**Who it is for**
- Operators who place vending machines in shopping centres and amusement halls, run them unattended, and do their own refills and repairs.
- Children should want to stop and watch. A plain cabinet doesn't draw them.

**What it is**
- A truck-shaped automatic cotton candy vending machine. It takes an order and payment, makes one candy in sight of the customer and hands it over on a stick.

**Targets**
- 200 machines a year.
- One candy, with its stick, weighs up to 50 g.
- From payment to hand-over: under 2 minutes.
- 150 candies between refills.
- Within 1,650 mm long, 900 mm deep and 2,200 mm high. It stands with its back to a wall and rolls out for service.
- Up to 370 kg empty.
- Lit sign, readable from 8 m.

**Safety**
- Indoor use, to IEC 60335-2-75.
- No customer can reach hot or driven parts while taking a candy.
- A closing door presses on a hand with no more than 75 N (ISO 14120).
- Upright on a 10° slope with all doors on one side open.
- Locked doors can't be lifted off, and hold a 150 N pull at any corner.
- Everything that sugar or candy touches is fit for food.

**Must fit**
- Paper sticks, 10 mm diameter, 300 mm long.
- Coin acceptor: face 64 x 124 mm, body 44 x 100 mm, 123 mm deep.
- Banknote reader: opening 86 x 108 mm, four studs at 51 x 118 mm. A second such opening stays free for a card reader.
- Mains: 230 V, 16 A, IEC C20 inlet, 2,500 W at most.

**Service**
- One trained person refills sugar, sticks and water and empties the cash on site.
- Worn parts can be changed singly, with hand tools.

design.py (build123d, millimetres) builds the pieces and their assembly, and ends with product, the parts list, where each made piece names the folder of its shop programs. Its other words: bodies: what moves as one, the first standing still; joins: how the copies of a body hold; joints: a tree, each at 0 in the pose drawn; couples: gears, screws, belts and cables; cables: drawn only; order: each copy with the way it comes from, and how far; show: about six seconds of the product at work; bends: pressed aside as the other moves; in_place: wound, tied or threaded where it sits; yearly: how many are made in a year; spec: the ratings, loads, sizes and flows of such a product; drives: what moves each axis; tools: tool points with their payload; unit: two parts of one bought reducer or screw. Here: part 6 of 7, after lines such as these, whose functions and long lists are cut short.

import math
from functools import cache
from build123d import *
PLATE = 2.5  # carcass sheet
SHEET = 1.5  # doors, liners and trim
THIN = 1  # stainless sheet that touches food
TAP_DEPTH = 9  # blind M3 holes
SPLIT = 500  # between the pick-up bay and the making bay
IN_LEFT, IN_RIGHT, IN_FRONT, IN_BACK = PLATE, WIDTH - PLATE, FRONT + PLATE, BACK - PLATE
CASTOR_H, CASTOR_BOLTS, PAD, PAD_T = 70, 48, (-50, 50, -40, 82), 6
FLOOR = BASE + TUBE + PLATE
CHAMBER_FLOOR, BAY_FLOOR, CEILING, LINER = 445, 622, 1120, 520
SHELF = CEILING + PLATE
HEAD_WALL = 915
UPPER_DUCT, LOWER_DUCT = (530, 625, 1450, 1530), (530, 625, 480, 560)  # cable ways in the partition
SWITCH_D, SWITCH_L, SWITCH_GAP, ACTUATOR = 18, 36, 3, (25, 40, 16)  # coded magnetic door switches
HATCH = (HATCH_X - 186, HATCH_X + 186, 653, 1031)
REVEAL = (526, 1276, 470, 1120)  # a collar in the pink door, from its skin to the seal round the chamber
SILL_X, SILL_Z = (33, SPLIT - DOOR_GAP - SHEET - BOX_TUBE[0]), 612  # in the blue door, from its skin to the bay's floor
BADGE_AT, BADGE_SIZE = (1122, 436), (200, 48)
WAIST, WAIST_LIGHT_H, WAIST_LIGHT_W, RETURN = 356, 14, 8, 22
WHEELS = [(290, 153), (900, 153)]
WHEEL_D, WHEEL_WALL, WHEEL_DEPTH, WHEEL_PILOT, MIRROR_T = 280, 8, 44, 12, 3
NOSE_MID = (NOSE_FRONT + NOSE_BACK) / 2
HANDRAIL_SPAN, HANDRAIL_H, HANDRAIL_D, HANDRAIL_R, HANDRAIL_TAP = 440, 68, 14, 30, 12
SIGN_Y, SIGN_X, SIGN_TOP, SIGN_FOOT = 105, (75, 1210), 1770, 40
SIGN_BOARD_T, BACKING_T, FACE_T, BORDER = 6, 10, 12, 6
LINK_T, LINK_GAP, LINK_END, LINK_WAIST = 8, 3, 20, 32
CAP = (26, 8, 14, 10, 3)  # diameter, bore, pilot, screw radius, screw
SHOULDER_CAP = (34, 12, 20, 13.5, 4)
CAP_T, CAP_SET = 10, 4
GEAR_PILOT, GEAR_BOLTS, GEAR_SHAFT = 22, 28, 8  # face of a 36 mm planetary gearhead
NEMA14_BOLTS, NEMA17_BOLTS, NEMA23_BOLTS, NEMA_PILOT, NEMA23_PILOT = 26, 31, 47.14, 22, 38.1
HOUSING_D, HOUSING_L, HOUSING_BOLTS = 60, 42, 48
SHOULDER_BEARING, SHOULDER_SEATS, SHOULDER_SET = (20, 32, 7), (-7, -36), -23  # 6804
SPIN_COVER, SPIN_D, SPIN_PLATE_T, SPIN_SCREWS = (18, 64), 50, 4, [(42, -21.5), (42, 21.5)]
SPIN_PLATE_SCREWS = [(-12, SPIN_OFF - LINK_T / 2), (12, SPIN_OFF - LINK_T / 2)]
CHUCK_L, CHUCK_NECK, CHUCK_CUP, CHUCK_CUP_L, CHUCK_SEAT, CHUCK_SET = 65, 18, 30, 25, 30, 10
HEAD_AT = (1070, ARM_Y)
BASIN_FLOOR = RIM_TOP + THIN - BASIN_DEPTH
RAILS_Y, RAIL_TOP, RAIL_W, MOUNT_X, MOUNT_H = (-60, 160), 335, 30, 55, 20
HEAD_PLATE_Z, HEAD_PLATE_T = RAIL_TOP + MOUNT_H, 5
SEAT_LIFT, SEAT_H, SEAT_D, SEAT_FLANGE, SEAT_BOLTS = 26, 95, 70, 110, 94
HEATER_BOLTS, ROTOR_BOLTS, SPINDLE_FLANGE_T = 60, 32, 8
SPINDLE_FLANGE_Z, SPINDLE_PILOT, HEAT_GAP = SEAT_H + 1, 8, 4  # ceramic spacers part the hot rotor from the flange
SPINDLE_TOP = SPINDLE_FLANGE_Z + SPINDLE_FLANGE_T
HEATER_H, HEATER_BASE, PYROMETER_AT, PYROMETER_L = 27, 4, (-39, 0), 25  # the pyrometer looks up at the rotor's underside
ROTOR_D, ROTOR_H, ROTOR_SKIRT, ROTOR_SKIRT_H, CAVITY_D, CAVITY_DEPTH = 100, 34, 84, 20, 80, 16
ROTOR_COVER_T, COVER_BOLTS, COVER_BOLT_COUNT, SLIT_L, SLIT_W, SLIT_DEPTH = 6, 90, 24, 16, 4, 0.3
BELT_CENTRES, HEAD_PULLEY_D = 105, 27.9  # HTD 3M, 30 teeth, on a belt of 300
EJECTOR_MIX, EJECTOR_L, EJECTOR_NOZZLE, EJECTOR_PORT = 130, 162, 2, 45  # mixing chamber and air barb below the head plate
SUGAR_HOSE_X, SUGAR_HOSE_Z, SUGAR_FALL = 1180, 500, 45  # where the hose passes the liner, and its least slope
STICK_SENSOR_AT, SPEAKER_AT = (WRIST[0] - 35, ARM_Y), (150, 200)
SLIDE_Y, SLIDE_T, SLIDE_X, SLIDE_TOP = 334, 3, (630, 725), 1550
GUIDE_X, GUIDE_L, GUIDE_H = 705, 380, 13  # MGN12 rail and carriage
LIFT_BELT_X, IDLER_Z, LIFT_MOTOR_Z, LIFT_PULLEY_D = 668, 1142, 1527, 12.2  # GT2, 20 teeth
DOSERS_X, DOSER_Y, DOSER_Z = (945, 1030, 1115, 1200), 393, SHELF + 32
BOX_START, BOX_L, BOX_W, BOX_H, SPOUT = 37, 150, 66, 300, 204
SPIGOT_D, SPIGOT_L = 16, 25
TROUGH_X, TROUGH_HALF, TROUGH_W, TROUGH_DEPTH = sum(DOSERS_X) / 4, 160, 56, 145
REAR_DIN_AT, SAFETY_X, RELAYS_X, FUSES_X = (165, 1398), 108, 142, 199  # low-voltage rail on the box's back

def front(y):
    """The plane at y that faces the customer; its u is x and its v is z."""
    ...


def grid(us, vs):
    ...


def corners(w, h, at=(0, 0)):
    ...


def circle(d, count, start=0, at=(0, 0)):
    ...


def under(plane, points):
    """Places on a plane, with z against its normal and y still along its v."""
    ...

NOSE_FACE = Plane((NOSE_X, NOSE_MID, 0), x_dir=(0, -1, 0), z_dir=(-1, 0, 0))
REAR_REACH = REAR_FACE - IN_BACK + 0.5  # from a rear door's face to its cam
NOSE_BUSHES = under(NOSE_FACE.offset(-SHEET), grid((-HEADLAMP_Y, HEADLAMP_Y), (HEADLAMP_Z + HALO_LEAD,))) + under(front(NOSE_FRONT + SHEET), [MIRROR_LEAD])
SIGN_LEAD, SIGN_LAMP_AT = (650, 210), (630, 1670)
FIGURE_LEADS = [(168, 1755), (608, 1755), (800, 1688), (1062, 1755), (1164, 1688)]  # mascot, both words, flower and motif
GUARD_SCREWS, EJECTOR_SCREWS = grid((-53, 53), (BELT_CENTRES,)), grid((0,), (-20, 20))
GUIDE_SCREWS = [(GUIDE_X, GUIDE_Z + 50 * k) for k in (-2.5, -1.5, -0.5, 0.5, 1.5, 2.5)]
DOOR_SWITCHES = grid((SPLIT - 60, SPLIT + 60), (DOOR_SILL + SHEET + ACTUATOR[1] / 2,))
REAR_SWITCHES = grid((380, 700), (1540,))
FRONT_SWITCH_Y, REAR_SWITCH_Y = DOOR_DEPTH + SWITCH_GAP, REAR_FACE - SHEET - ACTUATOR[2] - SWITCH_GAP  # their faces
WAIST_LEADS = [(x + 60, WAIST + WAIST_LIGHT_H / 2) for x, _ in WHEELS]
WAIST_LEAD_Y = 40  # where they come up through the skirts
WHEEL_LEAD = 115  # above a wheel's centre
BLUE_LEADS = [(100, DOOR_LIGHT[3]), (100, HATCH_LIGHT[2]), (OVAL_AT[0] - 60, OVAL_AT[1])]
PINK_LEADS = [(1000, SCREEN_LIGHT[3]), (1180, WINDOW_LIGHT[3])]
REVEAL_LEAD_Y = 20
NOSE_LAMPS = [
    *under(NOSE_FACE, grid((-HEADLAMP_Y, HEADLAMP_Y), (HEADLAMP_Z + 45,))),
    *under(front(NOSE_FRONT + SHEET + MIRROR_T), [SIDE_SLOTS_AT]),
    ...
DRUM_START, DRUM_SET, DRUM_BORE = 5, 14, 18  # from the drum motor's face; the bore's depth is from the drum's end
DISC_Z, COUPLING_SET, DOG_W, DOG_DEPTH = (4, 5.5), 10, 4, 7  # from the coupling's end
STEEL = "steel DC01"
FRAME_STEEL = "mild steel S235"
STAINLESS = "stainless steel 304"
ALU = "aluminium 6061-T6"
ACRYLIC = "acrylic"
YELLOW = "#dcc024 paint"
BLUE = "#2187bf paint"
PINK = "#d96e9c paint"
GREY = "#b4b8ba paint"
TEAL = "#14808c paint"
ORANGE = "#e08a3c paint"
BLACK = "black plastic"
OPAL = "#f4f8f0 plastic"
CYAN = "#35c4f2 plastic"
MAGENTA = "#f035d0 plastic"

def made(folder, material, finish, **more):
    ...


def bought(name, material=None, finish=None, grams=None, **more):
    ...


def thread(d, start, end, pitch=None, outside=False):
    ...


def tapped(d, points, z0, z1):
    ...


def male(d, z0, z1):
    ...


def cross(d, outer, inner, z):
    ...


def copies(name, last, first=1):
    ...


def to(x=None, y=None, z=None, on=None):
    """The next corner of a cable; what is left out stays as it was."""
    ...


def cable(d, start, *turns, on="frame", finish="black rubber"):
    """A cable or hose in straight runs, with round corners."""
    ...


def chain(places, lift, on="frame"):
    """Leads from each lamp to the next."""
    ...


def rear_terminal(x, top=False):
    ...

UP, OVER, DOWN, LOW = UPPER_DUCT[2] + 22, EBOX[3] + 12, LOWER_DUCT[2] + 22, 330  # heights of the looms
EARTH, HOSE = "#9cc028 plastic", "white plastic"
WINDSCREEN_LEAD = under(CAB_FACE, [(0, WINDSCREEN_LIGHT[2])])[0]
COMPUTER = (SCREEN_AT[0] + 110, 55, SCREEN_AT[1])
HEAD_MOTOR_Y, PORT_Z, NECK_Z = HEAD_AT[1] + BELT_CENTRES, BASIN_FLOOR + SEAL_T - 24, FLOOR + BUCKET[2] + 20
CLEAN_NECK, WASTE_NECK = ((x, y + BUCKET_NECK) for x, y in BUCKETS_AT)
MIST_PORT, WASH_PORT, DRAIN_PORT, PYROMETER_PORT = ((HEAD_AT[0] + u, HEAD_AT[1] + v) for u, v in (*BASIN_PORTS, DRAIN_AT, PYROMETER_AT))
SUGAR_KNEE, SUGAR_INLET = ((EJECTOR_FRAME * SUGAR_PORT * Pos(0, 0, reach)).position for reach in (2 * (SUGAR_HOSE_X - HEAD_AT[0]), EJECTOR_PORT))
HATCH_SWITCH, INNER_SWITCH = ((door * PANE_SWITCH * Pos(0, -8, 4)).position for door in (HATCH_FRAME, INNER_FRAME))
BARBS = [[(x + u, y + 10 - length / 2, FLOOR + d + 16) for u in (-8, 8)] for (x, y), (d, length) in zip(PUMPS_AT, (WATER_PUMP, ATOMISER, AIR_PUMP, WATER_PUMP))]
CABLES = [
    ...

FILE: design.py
    cable(3, (*COMPUTER[:2], COMPUTER[2] + 50), to(x=1255), to(z=COMPUTER[2] - 50), to(y=125, on="frame"), to(z=UP + 40), to(y=UPPER_DUCT[1] - 8), to(x=16), to(y=SPEAKER_AT[1]), to(z=SHELF + 29), to(x=SPEAKER_AT[0] - 22), on="pink door"),
    cable(3, (PINK_LEADS[0][0], 0, PINK_LEADS[0][1]), to(y=REVEAL_LEAD_Y), to(x=1280), to(z=REVEAL[3] + 25), to(x=PINK_LEADS[1][0]), to(z=REVEAL[3] - 4), to(y=REVEAL_LEAD_Y - 7, z=PINK_LEADS[1][1]), to(y=0), on="pink door"),
    cable(3, (PINK_LEADS[0][0], 0, PINK_LEADS[0][1]), to(y=25), to(x=1286), to(z=BADGE_AT[1]), to(x=BADGE_AT[0]), to(y=SHEET + 4), on="pink door"),
    cable(3, (BLUE_LEADS[0][0], 0, BLUE_LEADS[0][1]), to(y=5), to(x=BLUE_LEADS[2][0]), to(z=BLUE_LEADS[2][1]), to(y=0), on="blue door"),
    cable(3, (BLUE_LEADS[0][0], 0, BLUE_LEADS[0][1]), to(y=12), to(x=12), to(z=SILL_Z + 4), to(x=HATCH[0] - 6, y=5), to(x=HATCH[0] + 3), to(z=BLUE_LEADS[1][1]), to(x=BLUE_LEADS[1][0]), to(y=0), on="blue door"),
    *chain([place * Pos(0, 0, 4) for place in NOSE_LAMPS[:5]], 25),
    *chain([NOSE_LAMPS[0] * Pos(0, 0, 4), *[place * Pos(0, 0, -SHEET - deep) for place, deep in zip(NOSE_BUSHES, (BACKING_T, BACKING_T, 0))]], 35),
    *chain([*under(front(SIGN_Y + PLATE + SIGN_BOARD_T + 4), [(FIGURE_LEADS[0][0], SIGN_LAMP_AT[1])]), *under(front(SIGN_Y), FIGURE_LEADS)], 30),
    cable(3, (NOSE_LAMPS[4] * Pos(0, 0, 4)).position, to(x=-60, z=560), to(x=-20, y=NOSE_MID), to(z=WINDSCREEN_LEAD.position.Z), to(x=WINDSCREEN_LEAD.position.X)),
    *chain([WINDSCREEN_LEAD, NOSE_LAMPS[5] * Pos(0, 0, 4)], 16),
    *chain([place * Pos(0, 0, 4) for place in NOSE_LAMPS[5:]], 9),
    *chain([NOSE_LAMPS[0] * Pos(0, 0, 4), *under(NOSE_FACE.offset(-WAIST_LIGHT_W), [(0, WAIST_LEADS[0][1])])], 25),
    *[cable(3, (x, -12, z + WHEEL_D / 2 - WHEEL_WALL - 3), to(z=z + WHEEL_LEAD), to(y=WAIST_LEAD_Y), to(x=u), to(z=v + 12), to(y=22, z=v), to(y=WAIST_LIGHT_W)) for (x, z), (u, v) in zip(WHEELS, WAIST_LEADS)],
    # From switch to switch
    cable(4, (DOOR_SWITCHES[0][0], FRONT_SWITCH_Y + SWITCH_L, DOOR_SWITCHES[0][1]), to(y=LINER + 20), to(z=LOWER_DUCT[2] + 10), to(x=DOOR_SWITCHES[1][0]), to(z=DOOR_SWITCHES[1][1]), to(y=FRONT_SWITCH_Y + SWITCH_L)),
    cable(4, (REAR_SWITCHES[0][0], REAR_SWITCH_Y - SWITCH_L, REAR_SWITCHES[0][1]), to(y=560), to(z=UP + 46), to(x=REAR_SWITCHES[1][0]), to(z=REAR_SWITCHES[1][1]), to(y=REAR_SWITCH_Y - SWITCH_L)),
    cable(4, rear_terminal(SAFETY_X + 6), to(z=SHELF + 25), to(x=SPLIT - 32, y=INNER_SWITCH.Y), to(z=INNER_SWITCH.Z + 40), to(*INNER_SWITCH)),

    # Food-grade hoses; their tees are left out
    # Water goes to both pumps: one feeds the atomiser, whose mist a throttled branch of the air carries to its nozzle; the other sprays the hot rotor's slits after each candy
    cable(6, (*CLEAN_NECK, FLOOR + 4), to(z=NECK_Z + 45), to(x=HEAD_WALL - 20, y=LINER + 22), to(x=BARBS[0][0][0], y=BARBS[0][0][1] + 5, z=300), to(*BARBS[0][0]), finish=HOSE),
    cable(6, BARBS[0][0], to(z=225), to(*BARBS[3][0][:2]), to(*BARBS[3][0]), finish=HOSE),
    cable(6, BARBS[0][1], to(z=230), to(*BARBS[1][0][:2]), to(*BARBS[1][0]), finish=HOSE),
    cable(6, BARBS[2][1], to(z=245), to(*BARBS[1][0][:2]), to(*BARBS[1][0]), finish=HOSE),
    cable(6, BARBS[1][1], to(z=PORT_Z - 55), to(x=MIST_PORT[0] - 25, y=MIST_PORT[1] + 150), to(*MIST_PORT, PORT_Z - 40), to(z=PORT_Z), finish=HOSE),
    cable(6, BARBS[3][1], to(z=230), to(x=HEAD_AT[0] - 100, y=WASH_PORT[1]), to(x=WASH_PORT[0]), to(z=PORT_Z), finish=HOSE),
    # The drain falls all the way to the waste tank
    cable(16, (*DRAIN_PORT, BASIN_FLOOR - THIN - SPIGOT_L), to(z=NECK_Z + 45), to(x=DRAIN_PORT[0] - 15, y=WASTE_NECK[1] + 15, z=NECK_Z + 32), to(*WASTE_NECK, NECK_Z + 24), to(z=NECK_Z), finish=HOSE),
    # Air goes to the ejector's nozzle; sugar falls into its side at 45 degrees or more all the way from the trough
    cable(8, BARBS[2][1], to(z=240), to(y=HEAD_AT[1] + 100), to(y=HEAD_AT[1], z=FLOOR + 22), to(x=HEAD_AT[0]), to(z=HEAD_PLATE_Z - EJECTOR_L), finish=HOSE),
    cable(16, (TROUGH_X, DOSER_Y + SPOUT, CEILING - TROUGH_DEPTH - SPIGOT_L), to(z=780), to(x=SUGAR_HOSE_X, y=LINER + 30, z=640), to(z=SUGAR_HOSE_Z + 30), to(*SUGAR_KNEE), to(*SUGAR_INLET), finish=HOSE),
]


product = {
    "name": "Truck-shaped cotton candy vending robot",
    "yearly": 200,
    "pieces": {
        "Long tube": made("long_tube", FRAME_STEEL, YELLOW),
        "Cross tube": made("cross_tube", FRAME_STEEL, YELLOW),
        "Castor pad": made("castor_pad", FRAME_STEEL, YELLOW, threads=tapped(6, corners(CASTOR_BOLTS, CASTOR_BOLTS), PAD_T, 0)),
        "Floor": made("floor", STEEL, YELLOW),
        "Floor nut": bought("CLINCH M4"),
        "Partition": made("partition", STEEL, YELLOW),
        "Inner channel stud": bought("STUD M4x22"),
        "Inner motor stud": bought("STUD M4x10"),
        "Head wall": made("head_wall", STEEL, YELLOW),
        "Head rail": made("head_rail", STEEL, YELLOW),
        "Chamber liner": made("chamber_liner", STEEL, YELLOW),
        "Duct": made("duct", STEEL, YELLOW),
        "Duct collar": made("duct_collar", STEEL, YELLOW),
        "Pedestal": made("pedestal", STEEL, YELLOW),
        "Bay liner": made("bay_liner", STEEL, YELLOW),
        "Left shelf": made("left_shelf", STEEL, YELLOW),
        "Shelf nut": bought("CLINCH M4"),
        "Right shelf": made("right_shelf", STEEL, YELLOW),
        "Stick sensor nut": bought("CLINCH M3"),
        "Front frame": made("front_frame", STEEL, YELLOW),
        "Anti-lift nut": bought("CLINCH M6"),
        "Anti-lift bolt": bought("ISO4762 M6x30"),
        "Coin chute": made("coin_chute", FRAME_STEEL, YELLOW),
        "Front seal": bought("self-adhesive soft polyurethane foam seal, 11 thick, squeezed to 8, 9 m", "foam", "black rubber", 60),
        "Left shell": made("left_shell", STEEL, YELLOW),
        "Roof nut": bought("CLINCH M4"),
        "Right shell": made("right_shell", STEEL, YELLOW),
        "Side standoff": bought("STANDOFF M3x10"),
        "Lead grommet": bought("rubber grommet for a 12 hole", "rubber", "black rubber", 1),
        "Back wall": made("back_wall", STEEL, YELLOW),
        "Inlet nut": bought("CLINCH M3"),
        "Inlet cover": made("inlet_cover", STEEL, YELLOW),
        "Inlet grommet": bought("membrane grommet for a 25 hole in 1.5 sheet", "rubber", "black rubber", 3),
        "Left rear seal": bought("self-adhesive soft polyurethane foam seal, 11 thick, squeezed to 8, 3.6 m", "foam", "black rubber", 20),
        "Right rear seal": bought("self-adhesive soft polyurethane foam seal, 11 thick, squeezed to 8, 4.5 m", "foam", "black rubber", 25),
        "Cabinet earth stud": bought("STUD M4x12"),
        "Cabinet earth terminal": bought("earth lug, crimped, for M4 and 2.5 mm2", "copper, tinned", "tin", 0.8),
        "Earth washer": bought("spring lock washer DIN 127 M4", "spring steel", "zinc steel", 0.2),
        "Earth nut": bought("ISO4032 M4"),
        "Blue door pin": bought("weld-on lift-off hinge 8 x 80, left hand, pin half", "mild steel", "zinc steel", 26),
        "Pink door pin": bought("weld-on lift-off hinge 8 x 80, right hand, pin half", "mild steel", "zinc steel", 26),
        "Left rear pin": bought("weld-on lift-off hinge 8 x 80, right hand, pin half", "mild steel", "zinc steel", 26),
        "Right rear pin": bought("weld-on lift-off hinge 8 x 80, left hand, pin half", "mild steel", "zinc steel", 26),
        "Castor fork": bought("heavy swivel castor with brake, 50 x 28 polyurethane, plate 62 x 62, 150 kg", "steel", "zinc steel", 330),
        "Castor wheel": bought("heavy swivel castor with brake, 50 x 28 polyurethane, plate 62 x 62, 150 kg", "polyurethane", "black rubber", 90),
        "Castor screw": bought("ISO4762 M6x10"),
        "Door switch": bought("coded magnetic safety switch M18 x 36, two contacts, 24 V, makes within 7 mm", "plastic", "red plastic", 25, threads=[thread(SWITCH_D, (0, 0, 0), (0, 0, SWITCH_L), 1, True)]),
        "Door switch nut": bought("panel nut M18 x 1", "PA6", BLACK, 1.2, threads=[thread(SWITCH_D, (0, 0, 0), (0, 0, 4), 1)]),
        "Door actuator": bought("coded actuator for a magnetic safety switch, 25 x 40 x 16", "plastic", "red plastic", 30),
        "Blue skirt": made("blue_skirt", STEEL, BLUE),
        "Pink skirt": made("pink_skirt", STEEL, PINK),
        "Blue neck": made("blue_neck", STEEL, BLUE),
        "Pink neck": made("pink_neck", STEEL, PINK),
        "Back mirror": made("back_mirror", ACRYLIC, CYAN),
        "Wheel drum": made("wheel_drum", "PVC", "#c4ccd0 plastic"),
        "Wheel light": bought("self-adhesive LED band 12 V 8 W, 30 wide, 0.83 m", "PVC", CYAN, 85),
        "Half mirror": made("half_mirror", ACRYLIC, "clear"),
        "Wheel screw": bought("TAPPING 2.9x13"),
        "Rim screw": bought("TAPPING 2.9x9.5"),
        "Wheel arch": made("wheel_arch", "ABS", GREY),
        "Blue waist light": bought("LED neon flex 12 V 4 W, 0.6 m", "PVC", OPAL, 75),
        "Pink waist light": bought("LED neon flex 12 V 5 W, 0.9 m", "PVC", OPAL, 115),
        "Neck grommet": bought("rubber grommet for a 6 hole in 1.5 sheet", "rubber", "black rubber", 0.2),
        "Skirt grommet": bought("rubber grommet for a 12 hole in 1.5 sheet", "rubber", "black rubber", 1),
        "Panel screw": bought("TAPPING 4.2x9.5"),
        "Cab": made("cab", STEEL, YELLOW),
        "Front cheek": made("front_cheek", STEEL, YELLOW),
        "Rear cheek": made("rear_cheek", STEEL, YELLOW),
        "Nose neck": made("nose_neck", STEEL, YELLOW),
        "Bumper": made("bumper", STEEL, YELLOW),
        "Lead bush": bought("ribbed nylon push-in bush for a 6 hole", "PA6", BLACK, 0.1),
        "Windscreen": made("windscreen", ACRYLIC, "#d8307c plastic"),
        "Side diffuser": made("side_diffuser", ACRYLIC, OPAL),
        "Grille mesh": bought("stainless wire mesh 270 x 100", "stainless steel 304", "steel", 50),
        "Grille": made("grille", STEEL, YELLOW),
        "Grille bolt": bought("ISO7380 M10x16"),
        "Grille nut": bought("ISO4032 M10"),
        "Number plate": made("number_plate", ACRYLIC, "#a8489c plastic"),
        "Nose waist light": bought("LED neon flex 12 V 5 W, 0.8 m", "PVC", OPAL, 104),
        "Headlamp base": made("headlamp_base", ACRYLIC, "#f2f4c8 plastic"),
        "Headlamp body": made("headlamp_body", ACRYLIC, "#241c48 plastic"),
        "Headlamp light": bought("self-adhesive LED ring 162 x 146, 12 V 3 W", "plastic", "white plastic", 14),
        "Headlamp rim": made("headlamp_rim", ACRYLIC, "#241c48 plastic"),
        "Headlamp ring": made("headlamp_ring", ACRYLIC, OPAL),
        "Bonnet diffuser": made("bonnet_diffuser", ACRYLIC, OPAL),
        "Bonnet mask": made("bonnet_mask", STEEL, ORANGE),
        "Handrail": made("handrail", FRAME_STEEL, GREY, threads=tapped(6, grid((-HANDRAIL_SPAN / 2, HANDRAIL_SPAN / 2), (0,)), 0, 12)),
        "Backer": made("backer", FRAME_STEEL, "zinc steel"),
        "Handrail screw": bought("ISO4762 M6x16"),
        "Windscreen light": bought("LED neon flex 12 V 11 W, 1.8 m", "PVC", "#ff4a50 plastic", 234),
        "Emblem base": made("emblem_base", ACRYLIC, OPAL),
        "Emblem backing": made("emblem_backing", ACRYLIC, BLACK),
        "Emblem": made("emblem", ACRYLIC, CYAN),
        "Mirror light": bought("cuttable LED sheet on 2 mm aluminium composite, 12 V 2 W", "aluminium", OPAL, 25),
        "Mirror backing": made("mirror_backing", ACRYLIC, BLACK),
        "Mock mirror": made("mock_mirror", ACRYLIC, CYAN),
        "Mirror stalk": made("mirror_stalk", ACRYLIC, MAGENTA),
        "Nose lamp": bought("self-adhesive LED module 12 V 2 W", "plastic", "white plastic", 5),
        "Water pump": bought("diaphragm water pump 24 V 8 W, with check valve", "plastic", BLACK, 220),
        "Atomiser": bought("ultrasonic atomiser 24 V 4 W", "plastic", "white plastic", 120),
        "Air pump": bought("oil-free diaphragm air pump 24 V 40 W, 32 L/min at 0.2 bar, with inlet filter and check valve", "plastic", BLACK, 650),
        "Floor screw": bought("ISO7380 M4x8"),
        "Rubber mount": bought("rubber buffer mount 20 x 20 M6, two studs", "rubber NR", "black rubber", 18, threads=[male(6, 0, -12), male(6, MOUNT_H, MOUNT_H + 12)]),
        "Mount nut": bought("ISO7040 M6"),
        "Head plate": made("head_plate", STAINLESS, "stainless steel", threads=tapped(5, circle(SEAT_BOLTS, 4, 45), HEAD_PLATE_T, 0) + tapped(4, GUARD_SCREWS + EJECTOR_SCREWS, HEAD_PLATE_T, 0)),
        "Head earth stud": bought("STUD M4x12"),
        "Head earth terminal": bought("earth lug, crimped, for M4 and 2.5 mm2", "copper, tinned", "tin", 0.8),
        "Head motor": bought("brushless motor 60 mm, 230 V 200 W, 4000 rpm, 0.48 N m", "steel", "black paint", 1400, threads=tapped(5, corners(NEMA23_BOLTS, NEMA23_BOLTS), 0, -8)),
        "Head motor shaft": bought("brushless motor 60 mm, 230 V 200 W, 4000 rpm, 0.48 N m", "steel", "ground steel", 14),
        "Head motor screw": bought("ISO7380 M5x12"),
        "Motor pulley": bought("timing pulley HTD 3M, 30 teeth, bore 8", "aluminium", "aluminium", 34, threads=[cross(4, HEAD_PULLEY_D / 2 + 2, 4, 3.5)]),
        "Motor pulley screw": bought("ISO4026 M4x10"),
        "Seat spacer": bought("aluminium spacer 10 x 5.3 x 26", "aluminium", "aluminium", 4),
        "Spindle": made("spindle", "stainless steel 303", "ground steel", threads=tapped(4, circle(ROTOR_BOLTS, 4, 45), SPINDLE_TOP, SPINDLE_FLANGE_Z)),
        "Head bearing inner ring": bought("BEARING 6003"),
        "Head bearing outer ring": bought("BEARING 6003"),
        "Head seat": made("head_seat", ALU, "aluminium", threads=tapped(3, circle(HEATER_BOLTS, 3), SEAT_H, SEAT_H - TAP_DEPTH + 1)),
        "Wave washer": bought("bearing preload wave washer 34 x 28, 3 high when free, 60 N at 1.5", "spring steel", "blackened steel", 1),  # drawn as its envelope
        "Spindle pulley": bought("timing pulley HTD 3M, 30 teeth, bore 17", "aluminium", "aluminium", 24, threads=[cross(4, HEAD_PULLEY_D / 2 + 2, 8.5, 3.5)]),
        "Spindle pulley screw": bought("ISO4026 M4x6"),
        "Seat screw": bought("ISO4762 M5x40"),
        "Head belt": bought("timing belt HTD 3M, 9 wide, endless, 300 long", "rubber", "black rubber", 5, flexible=True),
        "Belt guard": made("belt_guard", STEEL, YELLOW),
        "Guard screw": bought("ISO7380 M4x6"),
        "Ejector": bought("venturi ejector for granules, 2 mm nozzle, 10 mm slanted inlet, 8 mm outlet", "stainless steel 304", "stainless steel", 300),
        "Feed pipe": made("feed_pipe", STAINLESS, "stainless steel"),
        "Heater": bought("induction heating ring 230 V 1500 W with thermostat and thermal fuse", "ceramic", "grey paint", 300, threads=tapped(6, [PYROMETER_AT], 0, HEATER_BASE)),
        "Heater screw": bought("ISO4762 M3x10"),
        "Pyrometer": bought("infrared thermocouple M6 x 25, type K output, for targets to 260 C", "stainless steel 303", "steel", 5, threads=[male(6, 0, PYROMETER_L)]),
        "Heat spacer": bought("steatite spacer 8 x 4.3 x 4", "ceramic", "white plastic", 0.4),
        "Rotor": made("rotor", "stainless steel 430", "stainless steel", threads=tapped(3, circle(COVER_BOLTS, COVER_BOLT_COUNT), ROTOR_H, ROTOR_H - TAP_DEPTH + 1)),
        "Feed collar": made("feed_collar", "PTFE", "white plastic"),
        "Fan ring": made("fan_ring", STAINLESS, "stainless steel"),
        "Rotor screw": bought("ISO4762 M4x30 A2 stainless"),
        "Rotor cover": made("rotor_cover", STAINLESS, "stainless steel"),
        "Cover bolt": bought("ISO4017 M3x12 A2 stainless"),
        "Deck": made("deck", STEEL, YELLOW),
        "Deck screw": bought("TAPPING 4.2x9.5"),
        "Deck cover": made("deck_cover", STAINLESS, "stainless steel"),
        "Rim spacer": bought("aluminium spacer 9 x 4.5 x 14", "aluminium", "aluminium", 1.8),
        "Basin": made("basin", STAINLESS, "stainless steel"),
        "Basin ring": made("basin_ring", STAINLESS, "stainless steel"),
        "Fitting seal": bought("food-grade silicone sealing washer 8 x 13 x 1.5", "silicone", "white plastic", 0.15),
        "Mist nozzle": bought("bulkhead mist nozzle M8, 6 mm barb", "stainless steel 304", "stainless steel", 14, threads=[male(8, 0, -12)]),
        "Wash jet": bought("bulkhead side jet nozzle M8, 1 mm, 6 mm barb", "stainless steel 304", "stainless steel", 30, threads=[male(8, 0, -12)]),
        "Drain fitting": made("trough_spigot", STAINLESS, "stainless steel"),
        "Fitting nut": bought("ISO4035 M8"),
        "Basin screw": bought("TAPPING 4.2x22"),
        "Side glass": bought("tempered glass 370 x 520 x 6", "glass", "clear", 2890),
                "Side gasket": bought("self-adhesive glazing foam tape 13 x 2, squeezed to 1.5, 1.7 m", "foam", "black rubber", 6),
        "Side frame": made("side_frame", STEEL, YELLOW),
        "Side frame screw": bought("ISO7380 M3x8"),
        "Shoulder shaft": made("shoulder_shaft", "steel C45", "ground steel", threads=[cross(5, 10, 6, SHOULDER_SET)]),
        "Shoulder bearing inner ring": bought("BEARING 6804"),
        "Shoulder bearing outer ring": bought("BEARING 6804"),
        "Shoulder housing": made("shoulder_housing", ALU, "aluminium"),
        "Circlip": bought("external circlip DIN 471 20 x 1.2", "spring steel", "blackened steel", 1.3, flexible=True),
        "Shoulder motor": bought("NEMA 23 stepper motor 24 V 1.4 A 1.2 N m with 20:1 planetary gearbox", "steel", "black paint", 1260, threads=tapped(4, circle(HOUSING_BOLTS, 4, 45), 0, -10)),
        "Shoulder motor shaft": bought("NEMA 23 stepper motor 24 V 1.4 A 1.2 N m with 20:1 planetary gearbox", "steel", "ground steel", 26),
        "Shoulder motor rotor": bought("NEMA 23 stepper motor 24 V 1.4 A 1.2 N m with 20:1 planetary gearbox", "steel", "ground steel", 240),
        "Shoulder shaft screw": bought("ISO4026 M5x6"),
        "Shoulder key": bought("parallel key DIN 6885 A 4 x 4 x 16", "steel C45", "steel", 1.9),
        "Shoulder plate": made("shoulder_plate", ALU, TEAL),
        "Shoulder screw": bought("ISO4762 M4x55"),
        "Shoulder home switch": bought("Hall switch, barrel 4 x 26, NPN, 24 V, trips at 30 mT", "stainless steel 303", "steel", 2),
        "Arm grommet": bought("rubber grommet for a 25 hole", "rubber", "black rubber", 5),
        "Elbow pad": bought("self-adhesive rubber bumper 30 x 22", "rubber", "white plastic", 16),
        "Joint motor": bought("NEMA 17 stepper motor 24 V 1.2 A 0.4 N m with 20:1 planetary gearbox", "steel", "black paint", 410, threads=tapped(3, circle(GEAR_BOLTS, 4, 45), 0, -7)),
        "Joint motor shaft": bought("NEMA 17 stepper motor 24 V 1.2 A 0.4 N m with 20:1 planetary gearbox", "steel", "ground steel", 11),
        "Joint motor rotor": bought("NEMA 17 stepper motor 24 V 1.2 A 0.4 N m with 20:1 planetary gearbox", "steel", "ground steel", 70),
        "Joint key": bought("parallel key DIN 6885 A 2 x 2 x 16", "steel C45", "steel", 0.5),
        "Gearbox screw": bought("ISO7380 M3x12"),
        "Joint home switch": bought("Hall switch, barrel 4 x 26, NPN, 24 V, trips at 30 mT", "stainless steel 303", "steel", 2),
        "Motor cover": made("motor_cover", "PA12", TEAL),
        "Motor cover screw": bought("TAPPING 2.9x16"),
        "Pivot cap": made("pivot_cap", ALU, ORANGE, threads=[cross(4, CAP[0] / 2, CAP[1] / 2, CAP_SET)]),
        "Cap screw": bought("ISO7380 M3x16"),
        "Cap set screw": bought("ISO4026 M4x8"),
        "Upper link": made("upper_link", ALU, TEAL, threads=tapped(SHOULDER_CAP[4], grid((-SHOULDER_CAP[3], SHOULDER_CAP[3]), (0,)), LINK_T, 0)),
        "Shoulder cap": made("shoulder_cap", ALU, ORANGE, threads=[cross(5, SHOULDER_CAP[0] / 2, SHOULDER_CAP[1] / 2, CAP_SET)]),
        "Shoulder cap screw": bought("ISO7380 M4x16"),
        "Forearm link": made("forearm_link", ALU, TEAL, threads=tapped(CAP[4], grid((-CAP[3], CAP[3]), (0,)), LINK_T, 0)),
        "Wrist link": made("wrist_link", ALU, TEAL, threads=tapped(CAP[4], grid((-CAP[3], CAP[3]), (0,)), LINK_T, 0) + [thread(3, (SPIN_COVER[1], u, LINK_T / 2), (SPIN_COVER[1] - TAP_DEPTH + 1, u, LINK_T / 2)) for u, _ in SPIN_PLATE_SCREWS]),
        "Home magnet": bought("MAGNET 4x8"),
        "Spin plate": made("spin_plate", ALU, TEAL),
        "Spin plate screw": bought("ISO7380 M3x10"),
        "Spin motor": bought("NEMA 14 stepper motor 24 V 0.8 A 0.12 N m", "steel", "black paint", 130, threads=tapped(3, corners(NEMA14_BOLTS, NEMA14_BOLTS), 0, -5)),
        "Spin motor shaft": bought("NEMA 14 stepper motor 24 V 0.8 A 0.12 N m", "steel", "ground steel", 4),
        "Spin motor screw": bought("ISO7380 M3x8"),
        "Spin cover": made("spin_cover", "PA12", TEAL),
        "Chuck": made("chuck", ALU, TEAL, threads=[cross(4, CHUCK_NECK / 2, 2.5, CHUCK_SET)]),
        "Chuck ring": bought("O-ring 9.5 x 1.5, silicone", "silicone", "red plastic", 0.07),
        "Chuck screw": bought("ISO4026 M4x6"),
        "Shoulder cap set screw": bought("ISO4026 M5x10"),
        "Hood": made("hood", STEEL, YELLOW),
        "Filter nut": bought("CLINCH M4"),
        "Floss filter": bought("washable stainless mesh filter 160 x 160 x 5, framed", "stainless steel 304", "stainless steel", 150),
        "Filter screw": bought("ISO7380 M4x10"),
        "Ceiling screw": bought("ISO7380 M4x8"),
        "Chamber lamp": bought("LED lamp 12 V 8 W", "plastic", OPAL, 180),
        "Stick sensor": bought("reflective light switch 24 V, NPN", "plastic", BLACK, 4),
        "Stick sensor screw": bought("ISO7380 M3x12"),
        "Blade bracket": made("blade_bracket", STEEL, "#20242c paint"),
        "Blade": made("blade", "acetal (POM)", "#1c2440 plastic"),
        "Blade screw": bought("ISO7380 M4x10"),
        "Shaper nut": bought("ISO4032 M4"),
        "Petal wheel": made("petal_wheel", STAINLESS, "blackened steel"),
        "Wheel washer": bought("aluminium spacer 8 x 4.3 x 4", "aluminium", "aluminium", 0.4),
        "Wheel spacer": bought("aluminium spacer 8 x 4.3 x 22", "aluminium", "aluminium", 2.1),
        "Petal screw": bought("ISO4762 M4x40"),
        "Doser rack": made("doser_rack", STAINLESS, "stainless steel"),
        "Barrier nut": bought("CLINCH M3"),
        "Doser motor": bought("planetary gear motor 36 mm, 24 V 0.4 A, 60 rpm, 0.8 N m", "steel", "steel", 320, threads=tapped(3, circle(GEAR_BOLTS, 4, 45), 0, -7)),
        "Doser motor shaft": bought("planetary gear motor 36 mm, 24 V 0.4 A, 60 rpm, 0.8 N m", "steel", "ground steel", 10),
        "Doser motor screw": bought("ISO7380 M3x8"),
        "Coupling": made("coupling", ALU, "aluminium", threads=[cross(4, 10, 4, COUPLING_SET)]),
        "Coupling screw": bought("ISO4026 M4x6"),
        "Light barrier": bought("slotted optical switch 24 V, NPN", "plastic", BLACK, 3),
        "Barrier screw": bought("ISO7380 M3x8"),
        "Doser screw": bought("ISO7380 M4x8"),
        "Sugar box": bought("ingredient canister 2.6 L with dosing screw", "PP", "#e4ecee plastic", 420),
        "Sugar screw": bought("ingredient canister 2.6 L with dosing screw", "acetal", "white plastic", 26),
        "Trough": made("trough", STAINLESS, "stainless steel"),
        "Trough side": made("trough_side", STAINLESS, "stainless steel"),
        "Trough spigot": made("trough_spigot", STAINLESS, "stainless steel"),
        "Cradle": made("cradle", STAINLESS, "stainless steel"),
        "Feeder screw": bought("ISO7380 M4x8"),
        "Slide plate": made("slide_plate", STAINLESS, "stainless steel", threads=[thread(3, (x, SLIDE_Y, z), (x, SLIDE_Y + SLIDE_T, z)) for x, z in GUIDE_SCREWS + [(LIFT_BELT_X, IDLER_Z)]]),
        "Guide rail": bought("profile rail and carriage MGN12, 380 long", "bearing steel", "ground steel", 247),
        "Guide carriage": bought("profile rail and carriage MGN12, 380 long", "bearing steel", "ground steel", 40, threads=tapped(3, corners(20, 15), GUIDE_H, GUIDE_H - 4)),
        "Rail screw": bought("ISO4762 M3x8"),
        "Lift motor": bought("NEMA 17 stepper motor 24 V 1.2 A 0.42 N m", "steel", "black paint", 280, threads=tapped(3, corners(NEMA17_BOLTS, NEMA17_BOLTS), 0, -5)),
        "Lift motor shaft": bought("NEMA 17 stepper motor 24 V 1.2 A 0.42 N m", "steel", "ground steel", 4),
        "Small motor screw": bought("ISO7380 M3x6"),
        "Lift pulley": bought("timing pulley GT2, 20 teeth, bore 5", "aluminium", "aluminium", 6, threads=[cross(3, LIFT_PULLEY_D / 2 + 2, 2.5, 3.5)]),
        "Lift pulley screw": bought("ISO4026 M3x5"),
        "Idler sleeve": bought("ball-bearing idler pulley GT2, 20 teeth, bore 3", "steel", "steel", 1.6),
        "Idler": bought("ball-bearing idler pulley GT2, 20 teeth, bore 3", "aluminium", "aluminium", 2.6),
        "Idler screw": bought("ISO7380 M3x16"),
        "Lift belt": bought("timing belt GT2, 6 wide, open, 810 long", "rubber", "black rubber", 6, flexible=True),
        "Lift home switch": bought("Hall switch, barrel 4 x 26, NPN, 24 V, trips at 30 mT", "stainless steel 303", "steel", 2),
        "Carriage plate": made("carriage_plate", STAINLESS, "stainless steel"),
        "Lift magnet": bought("MAGNET 4x3"),
        "Swivel home switch": bought("reflective light switch, barrel 4 x 26, 24 V, NPN", "stainless steel 303", "steel", 3),
        "Belt clamp": made("belt_clamp", "PA12", BLACK),
        "Belt clamp screw": bought("TAPPING 2.9x13"),
        "Swivel motor": bought("NEMA 14 stepper motor 24 V 0.8 A 0.12 N m, for the swivel", "steel", "black paint", 130, threads=tapped(3, corners(NEMA14_BOLTS, NEMA14_BOLTS), 0, -5)),
        "Swivel motor shaft": bought("NEMA 14 stepper motor 24 V 0.8 A 0.12 N m, for the swivel", "steel", "ground steel", 4),
        "Stick clip": made("stick_clip", "PA12", "white plastic"),
        "Clip insert": bought("INSERT M3x4"),
        "Clip screw": bought("ISO4026 M3x8"),
        "Carriage screw": bought("ISO7380 M3x6"),
        "Left magazine end": made("left_magazine_end", STAINLESS, "stainless steel"),
        "Magazine floor": made("magazine_floor", STAINLESS, "stainless steel"),
        "Magazine back": made("magazine_back", STAINLESS, "stainless steel"),
        "Right magazine end": made("right_magazine_end", STAINLESS, "stainless steel"),
        "Drum motor": bought("planetary gear motor 36 mm, 24 V 0.4 A, 30 rpm, 1.5 N m", "steel", "steel", 320, threads=tapped(3, circle(GEAR_BOLTS, 4, 45), 0, -7)),
        "Drum motor shaft": bought("planetary gear motor 36 mm, 24 V 0.4 A, 30 rpm, 1.5 N m", "steel", "ground steel", 10),
        "Drum": made("drum", "acetal (POM)", "white plastic", threads=[cross(4, 16, 4, DRUM_SET)]),
        "Drum screw": bought("ISO4026 M4x16"),
        "Drum bearing": made("drum_bearing", STAINLESS, "stainless steel"),
        "Drum bearing screw": bought("TAPPING 2.9x9.5"),
        "Drum index switch": bought("reflective light switch, barrel 4 x 26, 24 V, NPN", "stainless steel 303", "steel", 3),
        "Pane": made("pane", "PC", "#b0aa9a plastic"),
        "Soft edge": bought("hollow EPDM edge profile for 4 mm panes, 371 long", "rubber", "black rubber", 22),
        "Inner pane": made("inner_pane", "PC", "#b0aa9a plastic"),
        "Channel": made("channel", "HDPE", "white plastic"),
        "Stud nut": bought("ISO4032 M4"),
        "Door motor": bought("lead screw stepper motor NEMA 17, 24 V 1.2 A, Tr8 x 8, 450 long, with nut", "steel", "black paint", 280, threads=tapped(3, corners(NEMA17_BOLTS, NEMA17_BOLTS), 0, -5)),
        "Lead screw": bought("lead screw stepper motor NEMA 17, 24 V 1.2 A, Tr8 x 8, 450 long, with nut", "stainless steel 304", "steel", 150),
        "Lead nut": bought("lead screw stepper motor NEMA 17, 24 V 1.2 A, Tr8 x 8, 450 long, with nut", "brass", "brass", 14, threads=tapped(3, grid((-8, 8), (0,)), 0, 4)),
        "Motor bracket": made("motor_bracket", STEEL, "zinc steel"),
        "Lift angle": made("lift_angle", STEEL, "zinc steel"),
        "Lead nut screw": bought("ISO7380 M3x6"),
        "Pane insert": bought("INSERT M3x4"),
        "Pane screw": bought("ISO7380 M3x6"),
        "Limit switch": bought("flat inductive proximity switch 24 V, NPN, end face senses steel at 4 mm", "plastic", BLACK, 4),
        "Limit switch screw": bought("TAPPING 2.9x16"),
        "Pane switch": bought("flat coded magnetic safety switch, two contacts, 24 V, makes within 5 mm", "plastic", "red plastic", 5),
        "Pane actuator": bought("coded actuator for a magnetic safety switch, 16 x 16 x 8", "plastic", "red plastic", 4),
        "End stop screw": bought("TAPPING 2.9x13"),
        "Hand guard": bought("bar of a slim through-beam light curtain, 360 long, beams 10 apart, 24 V", "plastic", BLACK, 35),
        "Electrical box": made("electrical_box", STEEL, YELLOW),
        "Board standoff": bought("STANDOFF M3x8"),
        "Box earth stud": bought("STUD M4x12"),
        "Box earth terminal": bought("earth lug, crimped, for M4 and 2.5 mm2", "copper, tinned", "tin", 0.8),
        "Motion board": made("motion_board", "FR4", "green plastic"),
        "Board screw": bought("ISO7380 M3x6"),
        "Head drive": bought("brushless motor drive 230 V 400 W with braking resistor, keypad and RS-485", "plastic", BLACK, 800),
        "Heater driver": bought("induction heater driver 230 V 1500 W with thermocouple input and RS-485", "aluminium", "aluminium", 600),
        "Drive supply": bought("enclosed power supply 110-230 V to 24 V 350 W", "aluminium", "aluminium", 760),
        "Light supply": bought("enclosed power supply 110-230 V to 12 V 350 W", "aluminium", "aluminium", 760),
        "DIN rail": bought("DIN rail TH35 x 7.5, 170 long", "steel", "zinc steel", 58),
        "Box screw": bought("TAPPING 4.2x9.5"),
        "Breaker": bought("residual-current circuit breaker with overcurrent trip (RCBO), 2-pole 230 V, C 16 A, 30 mA", "plastic", "light grey plastic", 300),
        "Contactor": bought("contactor 4-pole 230 V 25 A with two normally closed mirror contacts, coil 24 V", "plastic", "light grey plastic", 230),
        "Terminal block": bought("DIN terminal block set 230 V 24 A, with earth terminals and a 1 ohm resistor terminal", "plastic", "light grey plastic", 110),
        "Safety relay": bought("two-channel safety relay 24 V with off-delayed contacts and feedback loop", "plastic", "#e8c820 plastic", 180),
        "Relay module": bought("RS-485 module 24 V with two 5 A relays and two inputs", "plastic", "light grey plastic", 90),
        "Fuse block": bought("DIN blade fuse block 32 V, eight ways, with fuses of 2 to 7.5 A", "plastic", "light grey plastic", 150),
        "Box cover": made("box_cover", STEEL, YELLOW),
        "Stop button": bought("latching mushroom stop switch 22 mm, normally closed, 24 V 3 A", "PA6", "red plastic", 45, threads=[thread(22, (0, 0, 0), (0, 0, -13), 1.5, True)]),
        "Stop button nut": bought("fixing ring M22 x 1.5", "PA6", "grey plastic", 2, threads=[thread(22, (0, 0, 0), (0, 0, 6), 1.5)]),
        "Box fan": bought("fan 80 x 25, 24 V 2 W", "plastic", BLACK, 75),
        "Box fan screw": bought("TAPPING 4.2x13"),
        "Speaker": bought("speaker 8 ohm 5 W", "steel", BLACK, 160),
        "Speaker screw": bought("ISO7380 M4x8"),
        "Mains inlet": bought("IEC 60320 C20 mains inlet 230 V 16 A", "plastic", BLACK, 18),
        "Inlet screw": bought("ISO7380 M3x8"),
        "Cash box": bought("steel cash box 170 x 190 x 150 with coin slot and locking lid", "steel", "black paint", 1400),
        "Clean water tank": bought("water container 18 L with float switch and quick hose coupling", "HDPE", "#3868c8 plastic", 1100),
        "Waste water tank": bought("waste container 18 L with float switch and quick hose coupling", "HDPE", "#e0e4e4 plastic", 1100),
        "Paper stick": bought("paper stick 10 x 300", "card", "white plastic", 7, prop=True),
        "Pink door": made("pink_door", STEEL, PINK),
        "Pink corner": made("pink_corner", STEEL, PINK),
        "Reveal": made("reveal", STEEL, PINK),
        "Pink door socket": bought("weld-on lift-off hinge 8 x 80, right hand, socket half", "mild steel", "zinc steel", 22),
        "Pink door stud": bought("STUD M4x10", finish=PINK),
        "Glass gasket": bought("double-sided glazing foam tape 13 x 4.5, squeezed to 3, 2.6 m", "foam", "black rubber", 20),
        "Front glass": bought("tempered glass 688 x 609 x 6", "glass", "clear", 6280),
        "Glass clamp": made("glass_clamp", STEEL, PINK),
        "Touchscreen": bought("open-frame touchscreen 21.5 inch with computer, amplifier and 4G link, 12 V 40 W", "plastic", "#a8c0cc plastic", 6000),
        "Blank plate": made("blank_plate", STEEL, "#c05c88 paint"),
        "Note acceptor": bought("banknote acceptor with stacker for 300 notes, 12 V 10 W", "plastic", BLACK, 1250),
        "Awning": made("awning", STEEL, "#ee86c4 paint"),
        "Awning back": made("awning_back", STEEL, "#ee86c4 paint"),
        "Awning end": made("awning_end", STEEL, "#ee86c4 paint"),
        "Awning screw": bought("TAPPING 4.2x9.5"),
        "Screen light": bought("LED neon flex 12 V 10 W, 1.6 m", "PVC", "#ffe8ee plastic", 208),
        "Window light": bought("LED neon flex 12 V 16 W, 2.6 m", "PVC", CYAN, 338),
        "Badge backing": made("badge_backing", ACRYLIC, BLACK),
        "Badge": made("badge", ACRYLIC, OPAL),
        "Badge lamp": bought("self-adhesive LED module 12 V 2 W", "plastic", "white plastic", 5),
        "Blue door": made("blue_door", STEEL, BLUE),
        "Blue corner": made("pink_corner", STEEL, BLUE),
        "Door post": made("door_post", FRAME_STEEL, BLUE),
        "Hatch sill": made("hatch_sill", STEEL, BLUE),
        "Blue door socket": bought("weld-on lift-off hinge 8 x 80, left hand, socket half", "mild steel", "zinc steel", 22),
        "Hatch channel stud": bought("STUD M4x22", finish=BLUE),
        "Hatch motor stud": bought("STUD M4x10", finish=BLUE),
        "Coin acceptor": bought("electronic coin acceptor 12 V 3 W", "plastic", "chrome", 380),
        "Coin acceptor screw": bought("TAPPING 2.9x9.5"),
        "Door lock": bought("keyed cabinet latch, 19 mm barrel, long spindle", "zinc", "chrome", 150, threads=[thread(19, (0, 0, 0), (0, 0, -20), 1, True)]),
        "Door lock plug": bought("keyed cabinet latch, 19 mm barrel, long spindle", "zinc", "chrome", 90, threads=tapped(4, [(0, 0)], -IN_FRONT - 2.9, 8 - IN_FRONT)),
        "Door lock nut": bought("panel nut M19 x 1", "steel", "zinc steel", 3, threads=[thread(19, (0, 0, 0), (0, 0, 3), 1)]),
        "Front cam": made("front_cam", STAINLESS, "stainless steel"),
        "Cam washer": bought("large or penny washer ISO7093 M4, 12 x 1, zinc steel", "mild steel", "zinc steel", 0.77),
        "Cam screw": bought("ISO7380 M4x8"),
        "Oval bezel": made("oval_bezel", "ABS", GREY),
        "Oval face": made("oval_face", ACRYLIC, "#dceeff plastic"),
        "Oval lamp": bought("LED module 12 V 4 W", "plastic", "white plastic", 70),
        "Hanger": made("hanger", ACRYLIC, "#8ce4ff plastic"),
        "Door light": bought("LED neon flex 12 V 17 W, 2.9 m", "PVC", "#c8f8ff plastic", 377),
        "Hatch light": bought("LED neon flex 12 V 9 W, 1.5 m", "PVC", MAGENTA, 195),
        "Cowl": made("cowl", STEEL, YELLOW),
        "Fan": bought("fan 120 x 25, 24 V 4 W, with finger guard", "plastic", BLACK, 150),
        "Fan screw": bought("TAPPING 4.2x32"),
        "Fan seal": bought("self-adhesive foam ring for a 120 fan, 11 thick, squeezed to 8", "foam", "black rubber", 2),
        "Rear lock": bought("cam lock 19 x 24, keyed alike", "zinc", "chrome", 25, threads=[thread(19, (0, 0, 0), (0, 0, -20), 1, True)]),
        "Rear lock plug": bought("cam lock 19 x 24, keyed alike", "zinc", "chrome", 28, threads=tapped(4, [(0, 0)], -REAR_REACH - 2.9, 8 - REAR_REACH)),
        "Rear cam": made("rear_cam", STAINLESS, "stainless steel"),
        "Left rear door": made("left_rear_door", STEEL, YELLOW),
        "Left rear socket": bought("weld-on lift-off hinge 8 x 80, right hand, socket half", "mild steel", "zinc steel", 22),
        "Left rear stiffener": made("left_rear_stiffener", STEEL, YELLOW),
        "Right rear door": made("right_rear_door", STEEL, YELLOW),
        "Right rear socket": bought("weld-on lift-off hinge 8 x 80, left hand, socket half", "mild steel", "zinc steel", 22),
        "Right rear stiffener": made("right_rear_stiffener", STEEL, YELLOW),
        "Sign frame": made("sign_frame", STEEL, YELLOW),
        "Sign board": made("sign_board", ACRYLIC, "#3c3050 plastic"),
        "Sign board screw": bought("TAPPING 2.9x9.5"),
        "Sign lamp": bought("self-adhesive LED strip 12 V 20 W, 1 m", "PVC", "white plastic", 60),
        "Upper light": bought("cuttable LED sheet on 2 mm aluminium composite, 12 V 10 W", "aluminium", OPAL, 160),
        "Upper backing": made("upper_backing", ACRYLIC, BLACK),
        "Lower light": bought("cuttable LED sheet on 2 mm aluminium composite, 12 V 5 W", "aluminium", OPAL, 80),
        "Lower backing": made("lower_backing", ACRYLIC, BLACK),
        "Big C": made("big_c", ACRYLIC, CYAN),
        "Pink O": made("pink_o", ACRYLIC, "#ffb0ec plastic"),
        "Yellow T": made("yellow_t", ACRYLIC, "#f4ec20 plastic"),
        "White T": made("yellow_t", ACRYLIC, OPAL),
        "White O": made("pink_o", ACRYLIC, OPAL),
        "Big N": made("big_n", ACRYLIC, OPAL),
        "Small C": made("small_c", ACRYLIC, "#ff90e4 plastic"),
        "Small A": made("small_a", ACRYLIC, "#ff90e4 plastic"),
        "Small N": made("small_n", ACRYLIC, "#ff90e4 plastic"),
        "Small D": made("small_d", ACRYLIC, "#ff90e4 plastic"),
        "Small Y": made("small_y", ACRYLIC, "#ff90e4 plastic"),
        "Mascot light": bought("cuttable LED sheet on 2 mm aluminium composite, 12 V 7 W", "aluminium", OPAL, 125),
        "Mascot backing": made("mascot_backing", ACRYLIC, BLACK),
        "Mascot": made("mascot", ACRYLIC, "#f6d8f0 plastic"),
        "Motif light": bought("cuttable LED sheet on 2 mm aluminium composite, 12 V 4 W", "aluminium", OPAL, 70),
        "Motif backing": made("motif_backing", ACRYLIC, BLACK),
        "Motif": made("motif", ACRYLIC, MAGENTA),
        "Sign flower light": bought("cuttable LED sheet on 2 mm aluminium composite, 12 V 1 W", "aluminium", OPAL, 17),
        "Sign flower backing": made("sign_flower_backing", ACRYLIC, BLACK),
        "Sign flower": made("sign_flower", ACRYLIC, CYAN),
        "Sign screw": bought("ISO7380 M4x8"),
        "Sign stay": made("sign_stay", STEEL, "zinc steel"),
        "Stay nut": bought("CLINCH M4"),
    },
    "bodies": {
        "frame": [],
        "head motor": ["Head motor shaft-1", "Motor pulley-1", "Motor pulley screw-1"],
        "head": [
            "Spindle-1", "Head bearing inner ring-1", "Head bearing inner ring-2", "Spindle pulley-1", "Spindle pulley screw-1", "Rotor-1", "Fan ring-1", *copies("Rotor screw", 4),
            "Rotor cover-1", *copies("Cover bolt", 24), *copies("Heat spacer", 4), "Feed collar-1",
        ],
        "shoulder rotor": ["Shoulder motor rotor-1"],
        "upper arm": [
            "Shoulder shaft-1", "Shoulder bearing inner ring-1", "Shoulder bearing inner ring-2", "Circlip-1", "Shoulder motor shaft-1", "Shoulder shaft screw-1", "Upper link-1",
            "Joint motor-1", *copies("Gearbox screw", 4), "Joint home switch-1", "Motor cover-1", "Motor cover screw-1", "Motor cover screw-2", "Shoulder cap-1", "Shoulder cap screw-1",
            "Shoulder cap screw-2", "Shoulder cap set screw-1", "Shoulder key-1", "Shoulder key-2", "Home magnet-1",
        ],
        "elbow rotor": ["Joint motor rotor-1"],
        "wrist rotor": ["Joint motor rotor-2"],
        "forearm": [
            "Joint motor shaft-1", "Forearm link-1", "Joint motor-2", *copies("Gearbox screw", 8, first=5), "Joint home switch-2", "Motor cover-2", "Motor cover screw-3",
            "Motor cover screw-4", "Pivot cap-1", "Cap screw-1", "Cap screw-2", "Cap set screw-1", "Joint key-1", "Home magnet-2",
        ],
        "wrist": [
            "Joint motor shaft-2", "Wrist link-1", "Spin plate-1", "Spin plate screw-1", "Spin plate screw-2", "Spin motor-1", *copies("Spin motor screw", 4), "Spin cover-1",
            "Motor cover screw-5", "Motor cover screw-6", "Pivot cap-2", "Cap screw-3", "Cap screw-4", "Cap set screw-2", "Joint key-2", "Home magnet-3",
        ],
        "chuck": ["Chuck-1", "Chuck ring-1", "Chuck ring-2", "Spin motor shaft-1", "Chuck screw-1", "Paper stick-1"],
        "doser 1": ["Doser motor shaft-1", "Coupling-1", "Coupling screw-1", "Sugar screw-1"],
        "doser 2": ["Doser motor shaft-2", "Coupling-2", "Coupling screw-2", "Sugar screw-2"],
        "doser 3": ["Doser motor shaft-3", "Coupling-3", "Coupling screw-3", "Sugar screw-3"],
        "doser 4": ["Doser motor shaft-4", "Coupling-4", "Coupling screw-4", "Sugar screw-4"],
        "stick lift": [
            "Guide carriage-1", "Carriage plate-1", "Swivel home switch-1", "Belt clamp-1", "Belt clamp screw-1", "Belt clamp screw-2", "Swivel motor-1", *copies("Small motor screw", 8, first=5),
            *copies("Carriage screw", 4), "Lift magnet-1",
        ],
        "lift pulley": ["Lift motor shaft-1", "Lift pulley-1", "Lift pulley screw-1"],
        "lift idler": ["Idler-1"],
        "stick swivel": ["Swivel motor shaft-1", "Stick clip-1", "Clip insert-1", "Clip screw-1"],
        "stick drum": ["Drum motor shaft-1", "Drum-1", "Drum screw-1"],
        "inner door": ["Inner pane-1", "Pane actuator-2", "Lift angle-2", "Lead nut-2", "Lead nut screw-3", "Lead nut screw-4", *copies("Pane screw", 8, first=5), *copies("Pane insert", 8, first=5)],
        "inner door screw": ["Lead screw-2"],
        "pink door": [
            "Pink door-1", "Pink corner-1", *copies("Pink door socket", 3), *copies("Pink door stud", 18), "Glass gasket-1", "Front glass-1", "Glass clamp-1", "Glass clamp-2",
            "Touchscreen-1", "Blank plate-1", *copies("Stud nut", 34, first=17), "Note acceptor-1", "Awning-1", "Awning back-1", "Awning end-1", "Awning end-2",
            *copies("Awning screw", 3), "Screen light-1", "Window light-1", "Badge-1", "Badge lamp-1", "Badge backing-1", "Reveal-1", "Reveal-2", *copies("Lead bush", 6, first=4), "Door actuator-2",
        ],
        "hatch": ["Pane-1", "Soft edge-1", "Pane actuator-1", "Lift angle-1", "Lead nut-1", "Lead nut screw-1", "Lead nut screw-2", *copies("Pane screw", 4), *copies("Pane insert", 4)],
        "hatch screw": ["Lead screw-1"],
        "door lock": ["Door lock plug-1", "Front cam-1", "Cam washer-1", "Cam screw-1"],
        "blue door": [
            "Blue door-1", "Blue corner-1", *copies("Blue door socket", 3), *copies("Hatch channel stud", 6), "Hatch motor stud-1", "Hatch motor stud-2", "Channel-1", "Channel-2",
            *copies("End stop screw", 4), *copies("Stud nut", 6), "Door motor-1", "Motor bracket-1", *copies("Small motor screw", 16, first=13), "Stud nut-13", "Stud nut-14", "Limit switch-1",
            "Limit switch-2", "Limit switch screw-1", "Limit switch screw-2", "Coin acceptor-1", *copies("Coin acceptor screw", 4), "Door lock-1", "Door lock nut-1", "Oval lamp-1",
            "Oval bezel-1", "Oval face-1", "Hanger-1", "Door light-1", "Hatch light-1", "Door post-1", "Hatch sill-1", *copies("Lead bush", 9, first=7), "Door actuator-1",
            "Hand guard-1", "Hand guard-2", "Pane switch-1", "Limit switch screw-5",
        ],
        "left rear lock": ["Rear lock plug-1", "Rear cam-1", "Cam washer-2", "Cam screw-2"],
        "left rear door": [
            "Left rear door-1", "Cowl-1", "Left rear socket-1", "Left rear socket-2", "Left rear stiffener-1", "Left rear stiffener-2", "Fan-1", *copies("Fan screw", 4), "Rear lock-1",
            "Door lock nut-2", "Door actuator-3",
        ],
        "right rear lock": ["Rear lock plug-2", "Rear cam-2", "Cam washer-3", "Cam screw-3"],
        "right rear door": [
            "Right rear door-1", "Cowl-2", "Right rear socket-1", "Right rear socket-2", "Right rear stiffener-1", "Right rear stiffener-2", "Fan-2", *copies("Fan screw", 8, first=5),
            "Rear lock-2", "Door lock nut-3", "Door actuator-4", "Fan seal-1",
        ],
    },
    "joins": [  # glue: adhesive tape on trim, lights, seals, switch actuators and the front glass, cement between acrylic layers, polyurethane on the side glass, retaining compound on sensors, magnets and the feed pipe
        # Set screws, and all screws of the arm and the head, go in with thread-locking compound, which is not listed here
        *[[copy, "Long tube-1", "weld"] for copy in copies("Cross tube", 6)], *[[copy, "Long tube-2", "weld"] for copy in copies("Cross tube", 6)],
        ["Castor pad-1", "Long tube-1", "weld"], ["Castor pad-3", "Long tube-1", "weld"], ["Castor pad-2", "Long tube-2", "weld"], ["Castor pad-4", "Long tube-2", "weld"],

        *[[copy, "Floor-1", "press"] for copy in copies("Floor nut", 10)], ["Floor-1", "Long tube-1", "weld"], ["Floor-1", "Long tube-2", "weld"],
        *[[copy, "Partition-1", "press"] for copy in copies("Inner channel stud", 6)], ["Inner motor stud-1", "Partition-1", "press"], ["Inner motor stud-2", "Partition-1", "press"],
        ["Partition-1", "Floor-1", "weld"], ["Head wall-1", "Floor-1", "weld"], ["Head rail-1", "Head wall-1", "weld"], ["Head rail-2", "Head wall-1", "weld"],
        ["Chamber liner-1", "Partition-1", "weld"], ["Chamber liner-1", "Head wall-1", "weld"],
        ["Pedestal-1", "Chamber liner-1", "weld"], ["Pedestal-1", "Partition-1", "weld"], ["Bay liner-1", "Partition-1", "weld"],
        ["Shelf nut-1", "Left shelf-1", "press"], ["Shelf nut-2", "Left shelf-1", "press"], ["Left shelf-1", "Bay liner-1", "weld"], ["Left shelf-1", "Partition-1", "weld"],
        *[[copy, "Right shelf-1", "press"] for copy in copies("Shelf nut", 28, first=3)], ["Stick sensor nut-1", "Right shelf-1", "press"], ["Right shelf-1", "Chamber liner-1", "weld"],
        ["Right shelf-1", "Partition-1", "weld"], ["Front frame-1", "Floor-1", "weld"], ["Front frame-1", "Partition-1", "weld"], ["Front frame-1", "Right shelf-1", "weld"],
        *[[copy, "Left shell-1", "press"] for copy in copies("Roof nut", 3)], ["Left shell-1", "Front frame-1", "weld"], ["Left shell-1", "Floor-1", "weld"],
        ["Left shell-1", "Left shelf-1", "weld"], ["Left shell-1", "Bay liner-1", "weld"], *[[copy, "Right shell-1", "press"] for copy in copies("Roof nut", 6, first=4)],
        ["Right shell-1", "Front frame-1", "weld"], ["Right shell-1", "Floor-1", "weld"], ["Right shell-1", "Right shelf-1", "weld"], ["Right shell-1", "Chamber liner-1", "weld"],
        ["Right shell-1", "Left shell-1", "weld"], ["Right shell-1", "Head rail-1", "weld"], ["Right shell-1", "Head rail-2", "weld"], ["Lead grommet-1", "Right shelf-1", "snap"],
        ["Lead grommet-2", "Right shell-1", "snap"], ["Lead grommet-3", "Left shell-1", "snap"], ["Lead grommet-4", "Front frame-1", "snap"], ["Lead grommet-5", "Front frame-1", "snap"],
        ["Inlet nut-1", "Back wall-1", "press"], ["Inlet nut-2", "Back wall-1", "press"], ["Cabinet earth stud-1", "Back wall-1", "press"], ["Back wall-1", "Left shell-1", "weld"],
        ["Back wall-1", "Right shell-1", "weld"], *[[copy, "Front frame-1", "weld"] for copy in copies("Blue door pin", 3)],
        *[[copy, "Front frame-1", "weld"] for copy in copies("Pink door pin", 3)], ["Left rear pin-1", "Back wall-1", "weld"], ["Left rear pin-2", "Back wall-1", "weld"],
        ["Right rear pin-1", "Back wall-1", "weld"], ["Right rear pin-2", "Back wall-1", "weld"], ["Blue neck-1", "Blue skirt-1", "weld"], ["Neck grommet-1", "Blue neck-1", "snap"],
        ["Skirt grommet-1", "Blue skirt-1", "snap"], ["Skirt grommet-3", "Blue skirt-1", "snap"], ["Wheel light-1", "Wheel drum-1", "glue"], ["Wheel arch-1", "Blue skirt-1", "glue"],
        ["Blue waist light-1", "Blue skirt-1", "glue"], ["Pink neck-1", "Pink skirt-1", "weld"], ["Neck grommet-2", "Pink neck-1", "snap"],
        ["Skirt grommet-2", "Pink skirt-1", "snap"], ["Skirt grommet-4", "Pink skirt-1", "snap"], ["Wheel light-2", "Wheel drum-2", "glue"], ["Wheel arch-2", "Pink skirt-1", "glue"],
        ["Pink waist light-1", "Pink skirt-1", "glue"], ["Cab-1", "Front cheek-1", "weld"], ["Cab-1", "Rear cheek-1", "weld"], ["Nose neck-1", "Cab-1", "weld"],
        ["Bumper-1", "Nose neck-1", "weld"], ["Windscreen-1", "Cab-1", "glue"], ["Side diffuser-1", "Front cheek-1", "glue"], ["Grille mesh-1", "Bumper-1", "glue"],
        ["Number plate-1", "Grille-1", "glue"], ["Nose waist light-1", "Bumper-1", "glue"], ["Headlamp base-1", "Cab-1", "glue"], ["Headlamp base-2", "Cab-1", "glue"],
        ["Headlamp body-1", "Headlamp base-1", "glue"], ["Headlamp body-2", "Headlamp base-2", "glue"], ["Headlamp ring-1", "Headlamp body-1", "glue"],
        ["Headlamp ring-2", "Headlamp body-2", "glue"], ["Bonnet diffuser-1", "Cab-1", "glue"], ["Bonnet diffuser-2", "Cab-1", "glue"], ["Bonnet mask-1", "Bonnet diffuser-1", "glue"],
        ["Bonnet mask-2", "Bonnet diffuser-2", "glue"], ["Windscreen light-1", "Cab-1", "glue"], ["Emblem base-1", "Cab-1", "glue"], ["Emblem backing-1", "Emblem base-1", "glue"],
        ["Emblem-1", "Emblem backing-1", "glue"], ["Mirror backing-1", "Mirror light-1", "glue"], ["Mock mirror-1", "Mirror backing-1", "glue"], ["Mirror stalk-1", "Mirror backing-1", "glue"],
        ["Nose lamp-1", "Headlamp base-1", "glue"], ["Nose lamp-2", "Headlamp base-2", "glue"], ["Nose lamp-3", "Side diffuser-1", "glue"], ["Nose lamp-4", "Bonnet diffuser-2", "glue"],
        ["Nose lamp-5", "Bonnet diffuser-1", "glue"], ["Nose lamp-6", "Windscreen-1", "glue"], ["Nose lamp-7", "Emblem base-1", "glue"],
        ["Head earth stud-1", "Head plate-1", "press"], ["Head bearing inner ring-1", "Spindle-1", "press"], ["Head bearing inner ring-2", "Spindle-1", "press"],
        ["Feed collar-1", "Rotor-1", "press"], ["Head bearing outer ring-2", "Head seat-1", "press"], ["Feed pipe-1", "Ejector-1", "glue"], ["Fan ring-1", "Rotor-1", "weld"],
        ["Basin ring-1", "Basin-1", "weld"], ["Drain fitting-1", "Basin-1", "weld"], ["Side glass-1", "Right shell-1", "glue"], ["Side gasket-1", "Side glass-1", "glue"],
        ["Shoulder bearing inner ring-1", "Shoulder shaft-1", "press"], ["Shoulder bearing inner ring-2", "Shoulder shaft-1", "press"],
        ["Shoulder bearing outer ring-1", "Shoulder housing-1", "press"], ["Shoulder bearing outer ring-2", "Shoulder housing-1", "press"], ["Circlip-1", "Shoulder shaft-1", "snap"],
        ["Shoulder home switch-1", "Shoulder plate-1", "glue"], ["Arm grommet-1", "Pedestal-1", "snap"], ["Elbow pad-1", "Chamber liner-1", "glue"],
        ["Home magnet-1", "Upper link-1", "glue"], ["Home magnet-2", "Forearm link-1", "glue"], ["Home magnet-3", "Wrist link-1", "glue"], ["Lift magnet-1", "Carriage plate-1", "glue"],
